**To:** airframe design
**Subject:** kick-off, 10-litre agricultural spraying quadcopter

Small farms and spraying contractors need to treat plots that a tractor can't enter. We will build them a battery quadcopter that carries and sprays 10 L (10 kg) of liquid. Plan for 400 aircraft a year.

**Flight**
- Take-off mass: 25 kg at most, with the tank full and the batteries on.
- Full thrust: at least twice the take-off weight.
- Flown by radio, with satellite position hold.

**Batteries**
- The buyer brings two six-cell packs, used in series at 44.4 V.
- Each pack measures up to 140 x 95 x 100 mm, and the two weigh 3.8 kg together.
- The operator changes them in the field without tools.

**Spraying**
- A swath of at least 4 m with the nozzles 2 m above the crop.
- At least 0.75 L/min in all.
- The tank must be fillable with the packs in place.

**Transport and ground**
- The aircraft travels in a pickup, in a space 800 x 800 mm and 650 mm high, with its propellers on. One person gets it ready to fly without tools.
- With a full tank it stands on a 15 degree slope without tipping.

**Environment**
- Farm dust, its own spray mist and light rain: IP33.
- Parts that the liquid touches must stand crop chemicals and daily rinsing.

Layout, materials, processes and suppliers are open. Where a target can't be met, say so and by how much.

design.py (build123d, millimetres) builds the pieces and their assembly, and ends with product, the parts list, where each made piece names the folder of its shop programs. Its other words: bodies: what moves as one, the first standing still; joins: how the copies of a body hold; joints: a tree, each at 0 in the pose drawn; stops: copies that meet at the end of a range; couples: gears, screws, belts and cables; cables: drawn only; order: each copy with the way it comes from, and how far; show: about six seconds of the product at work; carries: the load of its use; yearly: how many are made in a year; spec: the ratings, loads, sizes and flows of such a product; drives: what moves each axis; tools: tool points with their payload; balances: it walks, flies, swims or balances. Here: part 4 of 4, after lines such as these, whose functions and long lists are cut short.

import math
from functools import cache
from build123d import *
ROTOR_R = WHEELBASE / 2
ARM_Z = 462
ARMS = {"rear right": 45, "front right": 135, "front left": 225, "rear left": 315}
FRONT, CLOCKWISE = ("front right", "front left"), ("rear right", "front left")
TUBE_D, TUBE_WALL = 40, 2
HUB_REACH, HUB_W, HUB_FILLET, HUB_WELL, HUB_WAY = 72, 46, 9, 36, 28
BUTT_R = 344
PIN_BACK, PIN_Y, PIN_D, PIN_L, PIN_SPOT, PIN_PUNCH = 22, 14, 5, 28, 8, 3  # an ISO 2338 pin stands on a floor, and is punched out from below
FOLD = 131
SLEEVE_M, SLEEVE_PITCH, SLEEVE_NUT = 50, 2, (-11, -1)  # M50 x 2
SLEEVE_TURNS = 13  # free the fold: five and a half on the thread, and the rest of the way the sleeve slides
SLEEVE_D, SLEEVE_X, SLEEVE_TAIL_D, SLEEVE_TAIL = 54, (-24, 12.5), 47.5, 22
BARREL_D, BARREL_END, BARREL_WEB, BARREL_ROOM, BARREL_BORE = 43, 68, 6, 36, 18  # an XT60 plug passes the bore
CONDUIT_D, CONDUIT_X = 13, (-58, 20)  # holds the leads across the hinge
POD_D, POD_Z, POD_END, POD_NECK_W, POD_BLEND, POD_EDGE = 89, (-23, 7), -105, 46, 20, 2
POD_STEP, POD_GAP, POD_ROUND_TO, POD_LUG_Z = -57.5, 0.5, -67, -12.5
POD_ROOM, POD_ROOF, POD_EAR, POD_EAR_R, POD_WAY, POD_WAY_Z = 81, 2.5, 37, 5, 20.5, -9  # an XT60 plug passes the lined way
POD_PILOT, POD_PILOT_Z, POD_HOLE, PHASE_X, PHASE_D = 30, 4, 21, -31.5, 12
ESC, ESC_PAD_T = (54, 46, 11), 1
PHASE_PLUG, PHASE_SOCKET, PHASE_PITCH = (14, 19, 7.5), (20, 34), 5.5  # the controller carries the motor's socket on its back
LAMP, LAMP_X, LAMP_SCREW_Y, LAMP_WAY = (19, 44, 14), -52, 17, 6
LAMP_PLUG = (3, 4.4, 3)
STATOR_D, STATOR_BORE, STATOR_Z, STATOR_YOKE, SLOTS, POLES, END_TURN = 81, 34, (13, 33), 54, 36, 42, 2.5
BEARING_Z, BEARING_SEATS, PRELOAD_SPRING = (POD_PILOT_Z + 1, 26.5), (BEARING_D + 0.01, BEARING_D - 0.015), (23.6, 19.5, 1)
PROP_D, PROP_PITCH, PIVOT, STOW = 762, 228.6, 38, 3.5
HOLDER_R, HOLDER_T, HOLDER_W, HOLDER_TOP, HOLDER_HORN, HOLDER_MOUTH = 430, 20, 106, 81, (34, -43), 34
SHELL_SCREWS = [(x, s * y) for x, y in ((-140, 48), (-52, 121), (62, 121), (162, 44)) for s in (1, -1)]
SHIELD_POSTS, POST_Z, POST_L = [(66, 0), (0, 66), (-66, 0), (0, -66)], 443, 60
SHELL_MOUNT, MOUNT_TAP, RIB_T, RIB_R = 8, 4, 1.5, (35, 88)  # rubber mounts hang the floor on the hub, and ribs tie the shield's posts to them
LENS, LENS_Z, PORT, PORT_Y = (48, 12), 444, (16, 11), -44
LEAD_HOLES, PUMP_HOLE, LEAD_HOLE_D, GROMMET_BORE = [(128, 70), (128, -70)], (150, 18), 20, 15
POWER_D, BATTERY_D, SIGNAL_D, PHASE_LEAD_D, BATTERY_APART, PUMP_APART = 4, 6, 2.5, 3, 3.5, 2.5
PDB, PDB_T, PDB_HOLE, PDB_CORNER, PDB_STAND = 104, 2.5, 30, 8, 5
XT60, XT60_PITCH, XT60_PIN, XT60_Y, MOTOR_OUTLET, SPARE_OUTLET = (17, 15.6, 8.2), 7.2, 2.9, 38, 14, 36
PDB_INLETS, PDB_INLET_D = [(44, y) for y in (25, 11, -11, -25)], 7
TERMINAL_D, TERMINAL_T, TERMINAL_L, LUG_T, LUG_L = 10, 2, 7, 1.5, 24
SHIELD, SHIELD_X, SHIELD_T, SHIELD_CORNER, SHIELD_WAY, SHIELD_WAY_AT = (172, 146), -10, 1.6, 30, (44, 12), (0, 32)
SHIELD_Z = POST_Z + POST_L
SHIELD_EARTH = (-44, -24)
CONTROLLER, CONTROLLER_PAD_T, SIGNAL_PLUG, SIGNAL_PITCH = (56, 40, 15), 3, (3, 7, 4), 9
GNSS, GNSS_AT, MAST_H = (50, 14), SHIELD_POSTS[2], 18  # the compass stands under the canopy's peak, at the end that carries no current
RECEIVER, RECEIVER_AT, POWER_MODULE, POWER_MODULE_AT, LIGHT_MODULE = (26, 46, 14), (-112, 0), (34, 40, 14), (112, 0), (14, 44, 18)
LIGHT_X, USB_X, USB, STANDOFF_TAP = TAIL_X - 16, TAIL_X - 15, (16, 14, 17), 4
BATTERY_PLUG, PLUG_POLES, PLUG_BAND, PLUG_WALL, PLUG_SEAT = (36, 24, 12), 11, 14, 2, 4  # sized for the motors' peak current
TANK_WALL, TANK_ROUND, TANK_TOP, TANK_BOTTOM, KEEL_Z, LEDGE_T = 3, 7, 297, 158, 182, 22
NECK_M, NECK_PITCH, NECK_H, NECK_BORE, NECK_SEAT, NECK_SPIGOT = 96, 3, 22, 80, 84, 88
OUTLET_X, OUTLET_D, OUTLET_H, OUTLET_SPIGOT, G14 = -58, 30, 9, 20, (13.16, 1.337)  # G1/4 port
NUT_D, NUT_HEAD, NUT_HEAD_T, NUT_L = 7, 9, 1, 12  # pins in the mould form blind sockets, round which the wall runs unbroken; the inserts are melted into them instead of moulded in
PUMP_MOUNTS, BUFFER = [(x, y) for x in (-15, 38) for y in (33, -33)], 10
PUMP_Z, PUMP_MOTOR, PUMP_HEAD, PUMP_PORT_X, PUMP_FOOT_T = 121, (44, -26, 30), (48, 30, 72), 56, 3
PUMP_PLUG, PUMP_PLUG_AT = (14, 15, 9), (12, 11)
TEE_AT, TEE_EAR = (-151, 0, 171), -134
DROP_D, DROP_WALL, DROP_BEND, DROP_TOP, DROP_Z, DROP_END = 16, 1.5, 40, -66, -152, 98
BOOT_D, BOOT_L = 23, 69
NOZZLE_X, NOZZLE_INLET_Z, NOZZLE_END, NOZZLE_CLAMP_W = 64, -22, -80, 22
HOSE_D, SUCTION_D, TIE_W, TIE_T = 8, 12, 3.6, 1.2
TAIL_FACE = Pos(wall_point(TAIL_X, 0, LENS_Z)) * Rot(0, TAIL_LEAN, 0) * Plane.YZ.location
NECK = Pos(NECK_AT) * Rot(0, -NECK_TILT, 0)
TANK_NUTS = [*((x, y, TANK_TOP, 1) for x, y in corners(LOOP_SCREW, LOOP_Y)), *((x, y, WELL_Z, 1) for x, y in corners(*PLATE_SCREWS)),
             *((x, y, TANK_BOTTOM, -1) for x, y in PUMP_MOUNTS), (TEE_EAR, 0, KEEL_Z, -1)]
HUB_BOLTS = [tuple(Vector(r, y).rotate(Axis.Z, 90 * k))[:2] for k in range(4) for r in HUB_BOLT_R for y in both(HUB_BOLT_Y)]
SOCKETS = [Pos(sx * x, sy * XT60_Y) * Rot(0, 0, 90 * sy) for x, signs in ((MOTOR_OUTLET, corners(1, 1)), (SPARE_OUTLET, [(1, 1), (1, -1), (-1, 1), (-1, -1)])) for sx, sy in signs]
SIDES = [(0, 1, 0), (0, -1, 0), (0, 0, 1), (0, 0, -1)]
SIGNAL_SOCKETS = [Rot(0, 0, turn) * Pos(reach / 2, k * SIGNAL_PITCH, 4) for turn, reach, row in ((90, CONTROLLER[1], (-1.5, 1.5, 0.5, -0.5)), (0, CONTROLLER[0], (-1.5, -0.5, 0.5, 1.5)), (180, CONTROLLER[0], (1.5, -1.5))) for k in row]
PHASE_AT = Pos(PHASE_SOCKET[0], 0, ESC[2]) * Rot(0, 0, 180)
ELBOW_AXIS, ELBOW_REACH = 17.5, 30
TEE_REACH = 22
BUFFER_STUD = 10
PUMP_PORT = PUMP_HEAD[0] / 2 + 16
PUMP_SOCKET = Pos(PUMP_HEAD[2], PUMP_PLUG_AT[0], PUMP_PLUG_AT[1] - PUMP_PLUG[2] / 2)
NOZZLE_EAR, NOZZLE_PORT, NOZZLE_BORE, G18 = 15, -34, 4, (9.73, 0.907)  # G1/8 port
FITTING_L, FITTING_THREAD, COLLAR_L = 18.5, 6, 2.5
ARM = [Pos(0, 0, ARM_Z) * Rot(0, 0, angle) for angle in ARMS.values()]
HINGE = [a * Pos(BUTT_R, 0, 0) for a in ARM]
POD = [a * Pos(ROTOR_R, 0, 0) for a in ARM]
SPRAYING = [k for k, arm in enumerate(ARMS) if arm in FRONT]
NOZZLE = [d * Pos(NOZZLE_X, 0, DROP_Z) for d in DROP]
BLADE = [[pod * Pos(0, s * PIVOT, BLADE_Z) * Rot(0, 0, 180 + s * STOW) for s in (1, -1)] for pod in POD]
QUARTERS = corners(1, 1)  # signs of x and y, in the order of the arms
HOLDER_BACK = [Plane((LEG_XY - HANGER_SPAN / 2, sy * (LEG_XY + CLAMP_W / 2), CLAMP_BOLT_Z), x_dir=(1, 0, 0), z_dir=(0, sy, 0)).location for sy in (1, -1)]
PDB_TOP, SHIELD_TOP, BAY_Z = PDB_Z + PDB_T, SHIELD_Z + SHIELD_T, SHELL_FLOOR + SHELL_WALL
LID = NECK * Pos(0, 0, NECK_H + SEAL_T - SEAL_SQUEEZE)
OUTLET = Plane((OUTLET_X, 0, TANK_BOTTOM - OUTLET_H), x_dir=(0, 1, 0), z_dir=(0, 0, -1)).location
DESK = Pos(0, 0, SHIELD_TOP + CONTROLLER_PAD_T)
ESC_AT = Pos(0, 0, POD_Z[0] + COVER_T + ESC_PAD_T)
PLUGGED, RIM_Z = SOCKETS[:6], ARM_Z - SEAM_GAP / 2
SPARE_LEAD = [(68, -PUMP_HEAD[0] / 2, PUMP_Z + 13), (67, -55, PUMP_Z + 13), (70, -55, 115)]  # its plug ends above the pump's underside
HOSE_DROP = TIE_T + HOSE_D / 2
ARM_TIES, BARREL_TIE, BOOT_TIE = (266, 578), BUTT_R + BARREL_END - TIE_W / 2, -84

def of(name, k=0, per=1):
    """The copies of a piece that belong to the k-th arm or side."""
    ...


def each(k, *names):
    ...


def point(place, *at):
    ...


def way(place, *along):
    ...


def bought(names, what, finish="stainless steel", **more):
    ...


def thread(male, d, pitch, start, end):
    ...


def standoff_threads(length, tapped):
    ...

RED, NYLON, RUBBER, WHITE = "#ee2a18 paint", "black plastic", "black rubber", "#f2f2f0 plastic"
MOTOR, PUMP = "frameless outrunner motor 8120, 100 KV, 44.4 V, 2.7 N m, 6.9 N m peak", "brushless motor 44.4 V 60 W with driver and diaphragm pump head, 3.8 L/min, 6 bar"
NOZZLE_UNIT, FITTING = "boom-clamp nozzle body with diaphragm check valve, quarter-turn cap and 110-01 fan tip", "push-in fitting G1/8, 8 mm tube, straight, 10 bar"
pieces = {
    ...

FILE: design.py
    **bought("Tank insert", "headed heat-set insert M4, blind, knurled and barbed, 7 x 12", material="stainless steel", grams=2.8, threads=[thread(False, 4, 0.7, (0, 0, NUT_HEAD_T), (0, 0, 2 - NUT_L))]),
    **bought("Shell mount", "rubber buffer mount 8 x 8 M3, stud 6 mm and tapped hole", RUBBER, material="rubber and steel", grams=1.6,
             threads=[thread(True, 3, 0.5, (0, 0, SHELL_MOUNT), (0, 0, SHELL_MOUNT + 6)), thread(False, 3, 0.5, (0, 0, 0), (0, 0, MOUNT_TAP))]),
    **bought("Satellite mast", "antenna pedestal 18 high, M3 stud, nylon", NYLON, material="PA6", grams=4, threads=[thread(True, 3, 0.5, (0, 0, 0), (0, 0, -6))]),
    **bought("Board standoff", "hexagon standoff M3 x 5, male-female, brass", "brass", material="brass", grams=1.2, threads=standoff_threads(PDB_STAND, STANDOFF_TAP)),
    **bought("Shield post", "hexagon standoff M3 x 60, male-female, aluminium", "aluminium", material="aluminium", grams=4.2, threads=standoff_threads(POST_L, 8)),
    **bought("Lead grommet, Pump grommet", "push-in membrane grommet for a 20 mm hole, 2.5 mm panel", RUBBER, material="rubber", grams=2, flexible=True),
    **bought("Barrel tie, Boot tie, Hose tie", "cable tie 3.6 x 200, nylon, 180 N", NYLON, material="pa66", grams=1, flexible=True),
    **bought("Stator", MOTOR, "copper", material="electrical steel and copper", grams=330), **bought("Magnet ring", MOTOR, "steel", material="steel and neodymium", grams=90),
    **bought("Speed controller", "potted field-oriented speed controller, 80 A, 12S, PWM throttle, supply limited to 60 A", NYLON, material="epoxy", grams=70),
    **bought("Arm lamp", "sealed LED navigation lamp 12 V 1 W", "clear", material="PC", grams=11),
    **bought("Flight controller", "flight controller with inertial unit and barometer, 5 V 2 W", "#303438 plastic", material="ABS", grams=55),
    **bought("Satellite module", "satellite receiver and compass 5 V 0.5 W", "white plastic", material="ABS", grams=35),
    **bought("Receiver", "radio receiver 2.4 GHz, 12 channels, 5 V 0.5 W", NYLON, material="ABS", grams=15),
    **bought("Power module", "power module with fuse and voltage sensing, 44.4 V to 5 V 3 A", "aluminium", material="aluminium", grams=35),
    **bought("Status light", "LED status light module 5 V 1 W", "white plastic", material="PC", grams=12), **bought("USB socket", "USB socket module 5 V", NYLON, material="ABS", grams=4),
    **bought("Power socket", "XT60 board socket, right-angled, 60 A", "yellow plastic", material="PA6", grams=4), **bought("Power plug", "XT60 cable plug, 60 A", "yellow plastic", material="PA6", grams=4),
    **bought("Socket cap", "XT60 blanking cap", NYLON, material="PVC", grams=1), **bought("Phase plug", "keyed three-pole motor plug, 4 mm contacts, 80 A", "yellow plastic", material="PA6", grams=5),
    **bought("Signal plug", "JST GH cable plug, 1 A", "white plastic", material="PA6", grams=0.2), **bought("Lamp plug", "JST SH cable plug, 2 poles, 1 A", "white plastic", material="PA6", grams=0.1),
    **bought("Pump plug", "sealed keyed cable plug, 4 poles, 5 A, IP67", NYLON, material="PA6", grams=3),
    **bought("Board terminal", "solder-in power terminal M5, tinned brass, 250 A", "brass", material="brass", grams=2, threads=[thread(False, 5, 0.8, (0, 0, TERMINAL_T), (0, 0, TERMINAL_T - TERMINAL_L))]),
    **bought("Cable lug", "tubular cable lug 10 mm2 M5, with shrink sleeve", "copper", material="copper", grams=4),
    **bought("Battery plug", "QS8 anti-spark battery plug, 110 A, 300 A for 10 s", "#f5b414 plastic", material="PA6", grams=18), **bought("Spare plug", "XT30 cable plug, 15 A", "#f5b414 plastic", material="PA6", grams=1.2),
    **bought("Battery strap", "hook-and-loop battery strap 40 x 700", "#26262a fabric", material="fabric", grams=22),
    **bought("Strainer", "filler strainer basket 84 x 30, 50 mesh", "white plastic", material="PP", grams=11), **bought("Breather", "snap-in tank breather valve 8 mm", NYLON, material="PP", grams=1, flexible=True),
    **bought("Tube plug", "ribbed tube plug 16 x 1.5", NYLON, material="LDPE", grams=0.8, flexible=True),
    **bought("Outlet elbow", "push-in elbow G1/4, 12 mm tube, swivelling, 10 bar", NYLON, material="acetal", grams=28, threads=[thread(True, *G14, (0, 0, 0), (0, 0, -7))]),
    **bought("Tee", "push-in tee with mounting ear, 8 mm tube, 10 bar", NYLON, material="acetal", grams=14),
    **bought("Pump mount", "rubber buffer mount 10 x 10 M4, two studs 10 mm", RUBBER, material="rubber and steel", grams=4,
             threads=[thread(True, 4, 0.7, (0, 0, 0), (0, 0, -BUFFER_STUD)), thread(True, 4, 0.7, (0, 0, BUFFER), (0, 0, BUFFER + BUFFER_STUD))]),
    **bought("Pump washer", "large washer ISO7093 M4, 12 x 1", material="stainless steel", grams=0.8),
    # the pump is ordered with the holes in its foot drilled out to PUMP_FOOT_HOLE
    **bought("Pump case", PUMP, NYLON, material="PA6-GF30", grams=260), **bought("Pump rotor", PUMP, "steel", material="steel", grams=90),
    **bought("Nozzle body", NOZZLE_UNIT, NYLON, material="PP", grams=36, threads=[thread(False, 4, 0.7, (0, NOZZLE_EAR, -POD_GAP), (0, NOZZLE_EAR, -8)),
                                                                                 thread(False, *G18, (NOZZLE_PORT, 0, NOZZLE_INLET_Z), (NOZZLE_PORT + FITTING_THREAD + 2, 0, NOZZLE_INLET_Z))]),
    **bought("Nozzle clamp", NOZZLE_UNIT, NYLON, material="PP", grams=5), **bought("Nozzle cap", NOZZLE_UNIT, "#10b888 plastic", material="acetal", grams=8),
    **bought("Fan tip", NOZZLE_UNIT, "orange plastic", material="acetal", grams=2),
    **bought("Nozzle fitting", FITTING, "brass", material="brass", grams=14, threads=[thread(True, *G18, (0, 0, 0), (0, 0, -FITTING_THREAD))]), **bought("Release collar", FITTING, "#1f6fe0 plastic", material="acetal", grams=0.5),
}

ABOVE, BELOW = [0, 0, 1], [0, 0, -1]
bodies = {"frame": [], "pump rotor": ["Pump rotor-1"], "filler cap": ["Filler cap-1", "Cap seal-1", "Breather-1"]}
joins, joints, couples, stops, drives, cables = [], [], [], [], [], []
HOLDER_OFF = 185
SLEEVE_TRAVEL = round(BARREL_END - TIE_W - SLEEVE_TAIL, 1)


def blades(k):
    return of("Blade CW" if list(ARMS)[k] in CLOCKWISE else "Blade CCW", k // 2, 2)


def leg(k):
    return f"Leg {'AB'[k % 2]}-{k // 2 + 1}"


def join(how, first, others):
    joins.extend([other, first, how] for other in ([others] if isinstance(others, str) else others))


for k, arm in enumerate(ARMS):
    n, pod, out = k + 1, POD[k], way(ARM[k], 1, 0, 0)
    bodies[f"{arm} arm"] = each(k, "Hinge tongue", "Hinge bush", "Leaf spring", ("Tongue rivet", 4), "Outer tube", "Barrel tie", "Motor pod", "Pod cap", ("Pod screw", 4), "Locating screw", "Pod cover",
                                ("Cover screw", 4), "Heat pad", "Speed controller", "Phase plug", "Lead liner", "Arm lamp", "Lamp plug", ("Lamp screw", 2), "Stator carrier", ("Motor screw", 4), "Stator", ("Bearing outer ring", 2), "Preload spring")
    bodies[f"{arm} sleeve"] = of("Lock sleeve", k)
    bodies[f"{arm} holder"] = of("Blade holder", k)
    bodies[f"{arm} rotor"] = each(k, ("Bearing inner ring", 2), "Inner spacer", "Bell spacer", "Rotor bell", "Magnet ring", "Rotor shaft", "Shaft washer", "Shaft screw", "Blade hub",
                                  ("Propeller screw", 4), "Hub strap", "Strap screw", ("Pivot bush", 2), ("Pivot screw", 2), ("Wave washer", 2), ("Blade washer", 4))
    unlocked, freed = {f"{arm} lock.turn": 360 * SLEEVE_TURNS, f"{arm} holder": 0}, {f"{arm} holder": HOLDER_OFF}
    joints += [
        {"name": f"{arm} fold", "type": "hinge", "on": "frame", "moves": f"{arm} arm", "at": point(HINGE[k], -PIN_BACK, PIN_Y, 0), "axis": ABOVE, "range": [0, FOLD], "after": unlocked},
        {"name": f"{arm} lock", "type": "turn-slide", "on": f"{arm} arm", "moves": f"{arm} sleeve", "at": point(HINGE[k], 0, 0, 0), "axis": out,
         "range": {"turn": [0, round(360 * SLEEVE_TRAVEL / SLEEVE_PITCH)], "slide": [0, SLEEVE_TRAVEL]}, "holds_by": each(k, "Leaf spring", "Lock sleeve")},
        {"name": f"{arm} holder", "type": "slide", "on": f"{arm} arm", "moves": f"{arm} holder", "at": point(ARM[k], HOLDER_R, 0, 0), "axis": way(ARM[k], -1, 0, 0), "range": [0, HOLDER_OFF], "loose": True},
        {"name": f"{arm} rotor", "type": "hinge", "on": f"{arm} arm", "moves": f"{arm} rotor", "at": point(pod, 0, 0, BEARING_Z[0]), "axis": BELOW if arm in CLOCKWISE else ABOVE, "after": freed}]
    # the sleeve rides on the arm, and the fork's thread leads it
    couples.append({"follows": f"{arm} lock.slide", "drive": f"{arm} lock.turn", "ratio": SLEEVE_PITCH / 360, "between": each(k, "Lock sleeve", "Hinge fork")})
    stops += [{"joint": f"{arm} lock.slide", "at": end, "between": each(k, "Lock sleeve", other)} for end, other in ((0, "Hinge tongue"), (SLEEVE_TRAVEL, "Barrel tie"))]
    stops += [{"joint": f"{arm} fold", "at": end, "between": [f"Hinge tongue-{n}", f"Hinge fork-{n}"]} for end in (0, FOLD)]
    for i, (blade, place) in enumerate(zip(blades(k), BLADE[k])):
        name = f"{arm} blade {i + 1}"
        bodies[name] = [blade]
        joints.append({"name": name, "type": "hinge", "on": f"{arm} rotor", "moves": name, "at": point(place, 0, 0, 0), "axis": (BELOW, ABOVE)[i], "range": [0, 180 + 2 * STOW], "after": freed,
                       "holds_by": [of("Blade washer", 2 * k + 1, 2)[i], blade]})
        stops += [{"joint": name, "at": end, "between": [blade, f"Blade hub-{n}"]} for end in (0, 180 + 2 * STOW)]
    drives.append({"joint": f"{arm} rotor", "by": [f"Stator-{n}", f"Magnet ring-{n}"], "rated": 2.7, "peak": 6.9, "speed": 24000})
    join("glue", f"Inner tube-{n}", f"Hinge fork-{n}")
    join("clamp", f"Inner tube-{n}", ["Cross hub-1", "Hub cap-1", *each(k, "Stabiliser", "Leg bracket")])
    join("press", "Cross hub-1", f"Hub pin-{n}")
    join("press", f"Inner tube-{n}", f"Damper ring-{n}")
    join("clamp", f"Damper ring-{n}", ["Lower shell-1", "Canopy-1"])
    join("press", f"Hinge fork-{n}", f"Hinge pin-{n}")  # m6 in H7, with retaining compound
    join("crimp", f"Hinge fork-{n}", of("Fork rivet", k, 4))  # blind rivets swell behind the wall
    join("crimp", f"Hinge tongue-{n}", of("Tongue rivet", k, 4))
    join("press", f"Hinge tongue-{n}", f"Hinge bush-{n}")
    join("glue", f"Hinge tongue-{n}", f"Outer tube-{n}")
    join("tie", f"Hinge tongue-{n}", f"Barrel tie-{n}")
    join("clamp", f"Outer tube-{n}", each(k, "Motor pod", "Pod cap"))
    join("glue", f"Heat pad-{n}", each(k, "Pod cover", "Speed controller"))
    join("press", f"Speed controller-{n}", f"Phase plug-{n}")
    join("press", f"Arm lamp-{n}", f"Lamp plug-{n}")
    join("press", f"Motor pod-{n}", f"Lead liner-{n}")
    join("glue", f"Stator carrier-{n}", f"Stator-{n}")
    join("press", f"Stator carrier-{n}", f"Bearing outer ring-{2 * n}")
    join("press", f"Rotor shaft-{n}", each(k, "Rotor bell", ("Bearing inner ring", 2)))
    join("glue", f"Rotor bell-{n}", f"Magnet ring-{n}")
    join("press", leg(k), f"Elbow-{n}")
    join("clamp", leg(k), each(k, "Leg bracket", "Hanger clamp"))

for j, k in enumerate(SPRAYING):
    n = j + 1
    bodies[f"{list(ARMS)[k]} arm"] += [*each(j, "Nozzle flange", ("Flange screw", 4), "Nozzle boot", "Drop tube", "Nozzle body", "Nozzle clamp", "Nozzle screw", "Nozzle cap", "Fan tip", "Nozzle fitting",
                                             "Release collar", "Boot tie", "Tube plug"), f"Hose tie-{2 * n}"]
    join("press", f"Nozzle boot-{n}", each(j, "Nozzle flange", "Drop tube"))
    join("clamp", f"Drop tube-{n}", each(j, "Nozzle body", "Nozzle clamp"))
    join("tie", f"Nozzle boot-{n}", f"Boot tie-{n}")
    join("tie", f"Inner tube-{k + 1}", f"Hose tie-{2 * n - 1}")
    join("tie", f"Outer tube-{k + 1}", f"Hose tie-{2 * n}")
    join("press", f"Drop tube-{n}", f"Tube plug-{n}")
    join("press", f"Nozzle fitting-{n}", f"Release collar-{n}")
    join("glue", f"Plug holder-{n}", f"Battery plug-{n}")

GASKETS, BAY_MODULES = ["Nose gasket-1", "Tail gasket-1", *of("Side gasket", 0, 2)], each(0, "Receiver", "Power module", "Status light", "USB socket")
GROMMETS = each(0, ("Lead grommet", 2), "Pump grommet")
join("solder", "Distribution board-1", each(0, ("Power socket", len(SOCKETS)), ("Board terminal", 4)))
IN_SOCKETS, SIGNAL_PLUGS = each(0, ("Power plug", len(PLUGGED)), ("Socket cap", 2)), of("Signal plug", 0, len(SIGNAL_SOCKETS))
joins += [[plug, f"Power socket-{i + 1}", "press"] for i, plug in enumerate(IN_SOCKETS)]
join("press", "Flight controller-1", SIGNAL_PLUGS)
join("press", "Pump case-1", "Pump plug-1")
join("press", "Canopy-1", of("Canopy insert", 0, len(SHELL_SCREWS)))  # the inserts are knurled and melted in
join("press", "Lower shell-1", of("Post insert", 0, 4))
join("snap", "Lower shell-1", [*GROMMETS, "Port cap-1"])
join("glue", "Lower shell-1", [*GASKETS, *BAY_MODULES, "Lens-1", "Vent filter-1"])  # the modules stand on adhesive tape, and can be peeled off
join("glue", "Damping pad-1", ["Shield board-1", "Flight controller-1"])
join("glue", "Satellite mast-1", "Satellite module-1")
join("weld", "Tank-1", ["Tank neck-1", "Tank outlet-1"])
join("press", "Tank-1", of("Tank insert", 0, len(TANK_NUTS)))
join("glue", "Battery plate-1", "Battery pad-1")
join("tie", "Strap loop-1", "Battery strap-1")  # the strap's end is sewn round the loop
join("press", "Filler cap-1", "Cap seal-1")
join("snap", "Filler cap-1", "Breather-1")
joints += [{"name": "pump", "type": "hinge", "on": "frame", "moves": "pump rotor", "at": [0, 0, PUMP_Z], "axis": [1, 0, 0]},
           {"name": "filler cap", "type": "screw", "on": "frame", "moves": "filler cap", "at": point(LID, 0, 0, 0), "axis": way(LID, 0, 0, 1), "pitch": NECK_PITCH, "range": [0, 1800], "comes_out": True}]
drives.append({"joint": "pump", "by": ["Pump case-1", "Pump rotor-1"], "rated": 0.15, "peak": 0.3, "speed": 18000})


# ---- order of assembly
def put(copies, side=ABOVE, travel=30, **more):
    return {"put": [copies] if isinstance(copies, str) else copies, "from": list(side), "travel": travel, **more}


def group(name, first, *steps):
    return {"group": name, "steps": [{"put": [first]}, *steps]}


def laid(copy, how):
    return {"put": [copy], "in_place": how}


def rivets(name, k):
    return [put(copy, way(ARM[k], *side), 12) for copy, side in zip(of(name, k, 4), SIDES)]


order = [{"put": ["Cross hub-1"]}, put(of("Hub pin", 0, 4))]
for k, arm in enumerate(ARMS):
    n = k + 1
    out, back, left = (way(ARM[k], *v) for v in ((1, 0, 0), (-1, 0, 0), (0, 1, 0)))
    order += [
        group(f"inner arm {n}", f"Inner tube-{n}", put(f"Hinge fork-{n}", out, 40), *rivets("Fork rivet", k),
              put(f"Leg bracket-{n}", back, 200), put(f"Bracket dog-{n}", left, 10), put(f"Damper ring-{n}", back, 160), put(f"Stabiliser-{n}", back, 110)),
        put(f"@inner arm {n}")]
order += [
    put("Hub cap-1"), put(of("Hub bolt", 0, len(HUB_BOLTS))), put(of("Shell mount", 0, 4), BELOW),
    put("Brace-1"), put(of("Stabiliser screw", 0, 4), travel=40), put(of("Brace screw", 0, 4)), put(of("Board standoff", 0, 4)),
    group("power board", "Distribution board-1", put(of("Power socket", 0, len(SOCKETS))), put(of("Board terminal", 0, 4))), put("@power board"), put(of("Board screw", 0, 4))]

for k, arm in enumerate(ARMS):
    n = k + 1
    out, back = way(ARM[k], 1, 0, 0), way(ARM[k], -1, 0, 0)
    lower, upper = ([f"Bearing outer ring-{i}", f"Bearing inner ring-{i}"] for i in (2 * n - 1, 2 * n))
    order += [
        group(f"tongue {n}", f"Hinge tongue-{n}", put(f"Hinge bush-{n}", travel=16)), put(f"@tongue {n}", out, 35), put(f"Hinge pin-{n}", travel=40),
        laid(f"Leaf spring-{n}", "opened"), put(f"Lock sleeve-{n}", out, 100), put(f"Outer tube-{n}", out, 50),
        *rivets("Tongue rivet", k),
        group(f"stator {n}", f"Stator carrier-{n}", put(f"Stator-{n}"), put(upper, BELOW, 35), put(f"Inner spacer-{n}", BELOW), put(lower, BELOW)),
        group(f"bell {n}", f"Rotor bell-{n}", put(f"Magnet ring-{n}", BELOW), put(f"Rotor shaft-{n}", travel=45), put(f"Bell spacer-{n}", BELOW, 40)),
        group(f"controller {n}", f"Pod cover-{n}", put(f"Heat pad-{n}"), put(f"Speed controller-{n}"), put(f"Phase plug-{n}", back, 8)),
        group(f"lamp {n}", f"Arm lamp-{n}", put(f"Lamp plug-{n}", travel=8)),
        group(f"pod {n}", f"Motor pod-{n}", put(f"Lead liner-{n}", back, 70), put(f"Preload spring-{n}"), put(f"@stator {n}"), put(of("Motor screw", k, 4), BELOW, 45),
              put(f"@bell {n}", travel=40), put(f"Shaft washer-{n}", BELOW, 35), put(f"Shaft screw-{n}", BELOW, 45),
              put(f"@controller {n}", BELOW), put(of("Cover screw", k, 4), BELOW), put(f"@lamp {n}", BELOW), put(of("Lamp screw", k, 2), BELOW)),
        put(f"@pod {n}", out, 50), put(f"Pod cap-{n}"), put(f"Locating screw-{n}"), put(of("Pod screw", k, 4))]
order += [
    group("lower shell", "Lower shell-1", put(of("Post insert", 0, 4), travel=70), put(GROMMETS, BELOW, 10), put("Vent filter-1", travel=40),
          put("Lens-1", way(TAIL_FACE, 0, 0, -1), 8), put("Port cap-1", way(TAIL_FACE, 0, 0, 1), 8), put(BAY_MODULES, travel=70), put(of("Shield post", 0, 4), travel=70), put(GASKETS, travel=40)),
    *(put(plug, way(s, 1, 0, 0), 12) for plug, s in zip(IN_SOCKETS, SOCKETS)), put("@lower shell", BELOW, 120), put(of("Mount screw", 0, 4), BELOW), put(of("Cable lug", 0, 4)), put(of("Terminal screw", 0, 4)),
    put("Shield board-1"), put(of("Shield screw", 0, 3)), put(["Damping pad-1", "Satellite mast-1"]), put("Flight controller-1"),
    *(put(plug, way(s, 1, 0, 0), 8) for plug, s in zip(SIGNAL_PLUGS, SIGNAL_SOCKETS)), put("Satellite module-1"),
    group("canopy", "Canopy-1", put(of("Canopy insert", 0, len(SHELL_SCREWS)), BELOW, 45)), put("@canopy", travel=80), put(of("Canopy screw", 0, len(SHELL_SCREWS)), BELOW, 80)]
for j, (sy, rear, front) in enumerate(((1, 0, 1), (-1, 3, 2))):
    ends = (rear, front) if sy > 0 else (front, rear)
    outside, inner = [0, sy, 0], [0, -sy, 0]
    order += [group(f"leg {k + 1}", leg(k), {"put": [f"Elbow-{k + 1}"], "along": leg(k)}) for k in ends]
    order += [
        group(f"gear {j + 1}", f"Skid-{j + 1}",
              *(step for i, k in enumerate(ends) for step in (put(f"Skid coupler-{2 * j + i + 1}", [QUARTERS[k][0], 0, 0]), put(f"@leg {k + 1}", [QUARTERS[k][0], 0, 0]))),
              put(of("Skid screw", j, 4), inner, 12), put([f"Hanger clamp-{k + 1}" for k in ends], travel=65), put(f"Hanger-{j + 1}", BELOW), put(f"Plug holder-{j + 1}", outside),
              put([c for k in ends for c in of("Clamp bolt", k, 2)], outside, 40), put([c for k in ends for c in of("Clamp nut", k, 2)], inner, 12), put(f"Battery plug-{j + 1}", [1, 0, 0], 40)),
        put(f"@gear {j + 1}", BELOW, 40),
        *(step for k in ends for step in (put(of("Bracket screw", k, 2), way(ARM[k], 0, 1, 0), 25), put(f"Leg bolt-{k + 1}", way(ARM[k], 0, 1, 0), 35), put(f"Leg nut-{k + 1}", way(ARM[k], 0, -1, 0), 12)))]
NECK_UP = way(NECK, 0, 0, 1)
order += [
    group("cap", "Filler cap-1", put("Cap seal-1", way(NECK, 0, 0, -1)), put("Breather-1", NECK_UP)),
    group("tank", "Tank-1", put(of("Tank insert", 0, 8)), put(of("Tank insert", 0, len(TANK_NUTS))[8:], BELOW), put("Tank neck-1", NECK_UP), put("Tank outlet-1", BELOW),
          put("Outlet elbow-1", BELOW), put(of("Pump mount", 0, 4), BELOW), put(["Pump case-1", "Pump rotor-1"], BELOW), put(of("Pump washer", 0, 4), BELOW, 40), put(of("Pump nut", 0, 4), BELOW, 40), put("Tee-1", BELOW), put("Tee screw-1", BELOW),
          put("Battery plate-1"), put(of("Plate screw", 0, 4)), put("Battery pad-1"), put(of("Strap loop", 0, 2)), put(of("Loop screw", 0, 4)), put("Strainer-1", NECK_UP, 40), put("@cap", NECK_UP)),
    put("@tank", BELOW, 90), put(of("Tank spacer", 0, 4), travel=45), put(of("Tank washer", 0, 4)), put(of("Tank bolt", 0, 4), travel=55), put(of("Tank washer", 1, 4), BELOW, 15),
    put(of("Tank nut", 0, 4), BELOW, 15), laid("Battery strap-1", "threaded"), put("Spare plug-1", BELOW, 10), put("Pump plug-1", [1, 0, 0], 10)]
for j, k in enumerate(SPRAYING):
    n, out, back = j + 1, way(ARM[k], 1, 0, 0), way(ARM[k], -1, 0, 0)
    order += [put(f"Nozzle flange-{n}", BELOW), put(of("Flange screw", j, 4), BELOW), put(f"Nozzle boot-{n}", BELOW), put(f"Drop tube-{n}", BELOW, 40),
              put(each(j, "Nozzle body", "Nozzle clamp", "Nozzle cap", "Fan tip"), out, 60), put(f"Nozzle screw-{n}"), put(f"Tube plug-{n}", out, 15), put(each(j, "Nozzle fitting", "Release collar"), back, 12),
              *(laid(tie, "tied") for tie in each(j, "Boot tie", ("Hose tie", 2)))]
for k, arm in enumerate(ARMS):
    n = k + 1
    order += [laid(f"Barrel tie-{n}", "tied"), put(f"Blade hub-{n}"), put(of("Propeller screw", k, 4)), put(of("Blade washer", 2 * k, 2)),
              group(f"blades {n}", f"Blade holder-{n}", *(put(blade, way(place, -1, 0, 0), 110) for blade, place in zip(blades(k), BLADE[k]))), put(f"@blades {n}", travel=75),
              put(of("Pivot bush", k, 2)), put(of("Blade washer", 2 * k + 1, 2)), put(of("Wave washer", k, 2)), put(f"Hub strap-{n}"), put(f"Strap screw-{n}"), put(of("Pivot screw", k, 2))]

# ---- Leads and hoses
# 44.4 V rail: two 6-cell packs, each on its own plug (110 A, 300 A for 10 s) and 8 AWG pair, whose lugs pass the grommet and are screwed to the board; the board puts them in series.
#   80 A in a hover; 210 A with all four rotors at full thrust, for seconds; 242 A at the controllers' limits, for which the board is laid out. Pulling a plug cuts every drive.
#   The packs are the buyer's, and aren't drawn; each pack's lead still lacks its fuse.
#   Each motor: its board socket (60 A), a 12 AWG pair through the arm (20 A in a hover, 53 A at full thrust, held to 60 A), its 80 A speed controller, and three phase leads on an 80 A plug
#   (25 A in a hover, 72 A at peak torque), long enough to let the cover down. It has no encoder and no brake.
#   Pump with its driver: accessory socket behind a 5 A fuse, two-core lead, 1.4 A, and a plug at the pump. Its spare lead offers the same rail to a flow meter. Power module: accessory socket, 0.4 A.
# 12 V rail: each speed controller's own, 0.1 A to the arm's lamp.
# 5 V rail: power module, 3 A, to the flight controller, which feeds and reads receiver, satellite module, status light and USB socket, and sends each throttle on a lead of its own.
PLUS, MINUS, CLEAR_HOSE = "red rubber", RUBBER, "#e6ecec plastic"
HERE = Location()


def run(body, place, d, *turns):
    """Points and headings along straight legs, with a bend of a little over three diameters at each turn."""
    ways = [(Vector(b) - Vector(a)).normalized() for a, b in zip(turns, turns[1:])]
    stations = [(Vector(turns[0]), ways[0])]
    for corner, u, v in zip(turns[1:], ways, ways[1:]):
        reach = 3.2 * d * math.tan(math.radians(u.get_angle(v) / 2))
        stations += [(Vector(corner) - u * reach, u), (Vector(corner) + v * reach, v)]
    stations.append((Vector(turns[-1]), ways[-1]))
    return [[body, point(place, *at), way(place, *along)] for at, along in stations]


def loop(body, place, *stations):
    """A hose or lead that hangs in a free curve."""
    return [[body, point(place, *at), way(place, *Vector(along).normalized())] for at, along in stations]


def cable(d, finish, *runs):
    cables.append({"d": d, "finish": finish, "through": [station for stations in runs for station in stations]})


def lead(d, finish, *turns):
    cable(d, finish, run("frame", HERE, d, *turns))


def arm_frame(k, x, y, z):
    return tuple(Vector(x, y, z).rotate(Axis.Z, list(ARMS.values())[k]))


def behind(place, size, *beyond):
    """The back of a keyed plug, and points further out along its axis."""
    return [point(place, size[0] + x, 0, size[2] / 2) for x in (0, *beyond)]


def from_socket(k, across=0.0):
    """From a plug on the board, out and down to the shell's floor."""
    end = XT60[0] + 12
    return [point(SOCKETS[k], x, across, z) for x, z in ((end, PLUG_Z), (end + 14, PLUG_Z), (end + 14, UNDER_HUB))]


def from_controller(k, *beyond):
    return behind(DESK * SIGNAL_SOCKETS[k], SIGNAL_PLUG, *beyond)


PLUG_Z, UNDER_HUB, SLACK = PDB_TOP + XT60[2] / 2, BAY_Z + 3.5, 12
for k, arm in enumerate(ARMS):
    body = f"{arm} arm"
    starts = [(POWER_D, finish, side * 2.2, 0, [*from_socket(k, side * XT60_PITCH / 2), *(arm_frame(k, x, side * 2.2, z) for x, z in ((42, UNDER_HUB), (6, UNDER_HUB), (6, ARM_Z + 6), (HUB_REACH, ARM_Z + 6)))])
              for side, finish in ((1, PLUS), (-1, MINUS))]
    back, turn = from_controller(k, SHIELD_WAY_AT[1] - CONTROLLER[1] / 2 - 2)
    starts.append((SIGNAL_D, MINUS, 0, 3.5, [back, turn, (*turn[:2], PLUG_Z), *(arm_frame(k, x, 0, z) for x, z in ((4, PLUG_Z), (4, ARM_Z + 11), (HUB_REACH, ARM_Z + 11)))]))
    for d, finish, y, z, turns in starts:
        # each snakes in the inner tube, and pays that out round the tongue as the arm folds
        snake = [(x, y, ARM_Z + z + SLACK * (-1) ** (i + 1)) for i, x in enumerate(range(100, 280, 30))]
        cable(d, finish, run("frame", HERE, d, *turns, *(arm_frame(k, *at) for at in (*snake, (280, y, ARM_Z + z), (BUTT_R - PIN_BACK - 8, y, ARM_Z + z)))),
              run(body, POD[k], d, (BUTT_R + 2 - ROTOR_R, y, z), (POD_END - 20, y, z), (POD_END + 20, y, POD_WAY_Z + z - 4), (-ESC[0] / 2, y, POD_WAY_Z + z - 4)))
    # slit corrugated conduit, clipped over the three leads and taped to them: it keeps them off the edges, holds their bend at 12.5 mm, and pushes them back into the tube as the arm opens
    cable(CONDUIT_D, NYLON, run("frame", HINGE[k], CONDUIT_D, (CONDUIT_X[0], 0, 0), (-PIN_BACK - 8, 0, 0)), run(body, HINGE[k], CONDUIT_D, (2, 0, 0), (CONDUIT_X[1], 0, 0)))
    x, _, z = behind(ESC_AT * PHASE_AT, PHASE_PLUG)[0]
    for pole in (-1, 0, 1):
        y = pole * (PHASE_LEAD_D + 0.1)
        cable(PHASE_LEAD_D, MINUS, run(body, POD[k], PHASE_LEAD_D, (x, pole * PHASE_PITCH, z), (x - 5, pole * PHASE_PITCH, z), (-11, y + 11, z), (-19, y + 7, z), (PHASE_X, y, z), (PHASE_X - 1.5, y, STATOR_Z[0] - END_TURN)))
    cable(2, MINUS, run(body, POD[k], 2, (-ESC[0] / 2, 5.5, POD_WAY_Z - 2), (LAMP_X + 10, 5.5, POD_WAY_Z - 2), (LAMP_X, 0, POD_WAY_Z - 2), (LAMP_X, 0, POD_Z[0] + LAMP_PLUG[0])))

# each pack's two leads run side by side, so that their fields cancel
for (x, y), finish, side, pole in zip(PDB_INLETS, (PLUS, MINUS, PLUS, MINUS), (1, 1, -1, -1), (-1, 1, 1, -1)):
    back = point(HOLDER_BACK[side < 0], 2 - BATTERY_PLUG[0] / 2, 0, PLUG_SEAT + BATTERY_PLUG[2] / 2)
    up, z, top = (LEAD_HOLES[0][0] + pole * BATTERY_APART, side * LEAD_HOLES[0][1]), back[2] - pole * PLUG_POLES / 2, PDB_TOP + TERMINAL_T + LUG_T
    lead(BATTERY_D, finish, (*back[:2], z), (back[0] - 24, back[1], z), (back[0] - 18, side * 108, z + 8), (*up, z + 9), (*up, top), (x + LUG_L + 18 + 2 * pole, y, top), (x + LUG_L, y, top))

MODULE_X = POWER_MODULE_AT[0] - POWER_MODULE[0] / 2
lead(POWER_D, MINUS, *from_socket(5), (76, -46, UNDER_HUB), (78, -12, BAY_Z + 7), (MODULE_X, -12, BAY_Z + 7))
back, turn = from_controller(4, 59)
lead(SIGNAL_D, MINUS, back, turn, (172, -20, ARM_Z + 10), (USB_X - 3, PORT_Y, ARM_Z + 3), (USB_X - 3, PORT_Y, BAY_Z + USB[2]))
back, turn = from_controller(5, 111)
lead(SIGNAL_D, MINUS, back, (*turn[:2], turn[2] - 4), (*turn[:2], BAY_Z + 10), (LIGHT_X - LIGHT_MODULE[0] / 2, turn[1], BAY_Z + 10))
back, turn = from_controller(6, 87)
lead(3, PLUS, back, turn, (*turn[:2], BAY_Z + POWER_MODULE[2]))
back, turn = from_controller(8, 87)
lead(SIGNAL_D, MINUS, back, turn, (*turn[:2], BAY_Z + RECEIVER[2]))
back, turn = from_controller(9, 20)
lead(SIGNAL_D, MINUS, back, turn, (*turn[:2], SHIELD_TOP + MAST_H))
lead(1.5, MINUS, (*SHIELD_EARTH, PDB_TOP), (*SHIELD_EARTH, SHIELD_Z))


def to_pump(dy):
    x, y, (end, across, z) = PUMP_HOLE[0], PUMP_HOLE[1] + dy, behind(Pos(0, 0, PUMP_Z) * PUMP_SOCKET, PUMP_PLUG)[0]
    return [(x, y, 385), (180, y, 335), (180, y, 172), (110, across + dy, z), (end, across + dy, z)]


lead(POWER_D, MINUS, *from_socket(4), (95, 62, UNDER_HUB), (122, 36, ARM_Z - 11), (PUMP_HOLE[0], PUMP_HOLE[1] + PUMP_APART, ARM_Z - 11), *to_pump(PUMP_APART))
back = from_controller(7)[0]
lead(SIGNAL_D, MINUS, back, (PUMP_HOLE[0], PUMP_HOLE[1] - PUMP_APART, back[2] - 5), *to_pump(-PUMP_APART))
lead(POWER_D, MINUS, *SPARE_LEAD)

# the liquid: tank, suction hose, pump, delivery hose, tee, and a hose along each front arm to its nozzle
SUCTION_Z = TANK_BOTTOM - OUTLET_H - ELBOW_AXIS
cable(SUCTION_D, CLEAR_HOSE, run("frame", HERE, SUCTION_D + 4, (OUTLET_X, ELBOW_REACH - 12, SUCTION_Z), (OUTLET_X, 100, SUCTION_Z), (PUMP_PORT_X, 100, PUMP_Z), (PUMP_PORT_X, PUMP_PORT - 12, PUMP_Z)))
# the delivery hose stays above the pump's underside, out of the stubble
cable(HOSE_D, CLEAR_HOSE, run("frame", HERE, HOSE_D + 1, (PUMP_PORT_X, 10 - PUMP_PORT, PUMP_Z), (PUMP_PORT_X, -74, PUMP_Z), (-100, -74, 115), (TEE_AT[0], 0, 115), (TEE_AT[0], 0, TEE_AT[2] - 10)))
for k, side in zip(SPRAYING, (1, -1)):
    under, barrel, boot = -TUBE_D / 2 - HOSE_DROP, -BARREL_D / 2 - HOSE_DROP, -BOOT_D / 2 - HOSE_DROP
    cable(HOSE_D, CLEAR_HOSE,
          run("frame", HERE, HOSE_D + 1, (TEE_AT[0], side * 10, TEE_AT[2]), (TEE_AT[0], side * 85, TEE_AT[2]), (-168, side * 130, 230), (-168, side * 140, 390),
              *(arm_frame(k, r, 0, ARM_Z + under) for r in (ARM_TIES[0] - 24, ARM_TIES[0] + 3))),
          loop("frame", HINGE[k], ((-PIN_BACK, PIN_Y, -32), (1, 0, 0))),
          loop(f"{list(ARMS)[k]} arm", ARM[k], *(((r, 0, z), (1, 0, 0)) for r, z in ((BARREL_TIE - 3, barrel), (BARREL_TIE + 3, barrel), (ARM_TIES[1] - 3, under)))),
          run(f"{list(ARMS)[k]} arm", POD[k], HOSE_D, (ARM_TIES[1] + 2 - ROTOR_R, 0, under), (POD_END + 1, 0, under - 1.5), (boot, 0, -62), (boot, 0, DROP_Z + NOZZLE_INLET_Z),
              (NOZZLE_X + NOZZLE_PORT - 4, 0, DROP_Z + NOZZLE_INLET_Z)))


def all_arms(joint, value):
    return {f"{arm} {joint}": value for arm in ARMS}


product = {
    "name": "Agricultural spraying quadcopter, 10 L",
    "yearly": 400,
    "pieces": pieces, "bodies": bodies, "joins": joins, "joints": joints, "couples": couples, "stops": stops, "drives": drives, "cables": cables, "order": order,
    "balances": True,
    "carries": [{"on": ["Tank-1"], "newtons": 135}],  # ten litres and two batteries
    "tools": [{"on": "Tank-1", "at": [0, 0, (TANK_TOP + TANK_BOTTOM) / 2], "payload_kg": 10}],
    "show": [
        {"move": all_arms("lock.turn", 360 * SLEEVE_TURNS), "seconds": 0.4},
        {"move": all_arms("fold", FOLD), "seconds": 0.9},
        {"move": all_arms("fold", 0), "seconds": 0.9},
        {"move": all_arms("lock.turn", 0), "seconds": 0.4},
        {"move": all_arms("holder", HOLDER_OFF), "seconds": 0.5},
        {"move": {**all_arms("blade 1", 90 + STOW), **all_arms("blade 2", 90 + STOW)}, "seconds": 0.9},
        {"move": {**all_arms("rotor", 1500), "pump": 1500}, "seconds": 2.5, "steady": True}],
    "spec": {"grams": 11800, "volts": 44.4, "watts": 3560, "ip": 33,
             "loads": [{"on": "Motor pod-1", "newtons": 147, "way": ABOVE, "at": point(POD[0], 0, 0, POD_Z[1])}],  # a rotor's full thrust
             "flows": [{"of": "water", "bar": 0, "in": [0, 0, TANK_BOTTOM + 40], "out": point(OUTLET, ELBOW_REACH - 2, 0, ELBOW_AXIS), "bore": 8},
                       {"of": "water", "bar": 3.5, "in": [TEE_AT[0], 0, TEE_AT[2] - TEE_REACH + 2], "out": [TEE_AT[0], TEE_REACH - 2, TEE_AT[2]], "bore": 6},
                       *({"of": "water", "bar": 3.5, "in": point(n, NOZZLE_PORT - FITTING_L + 6, 0, NOZZLE_INLET_Z), "out": point(n, 0, 0, NOZZLE_END - 12), "bore": 3} for n in NOZZLE)]},
}
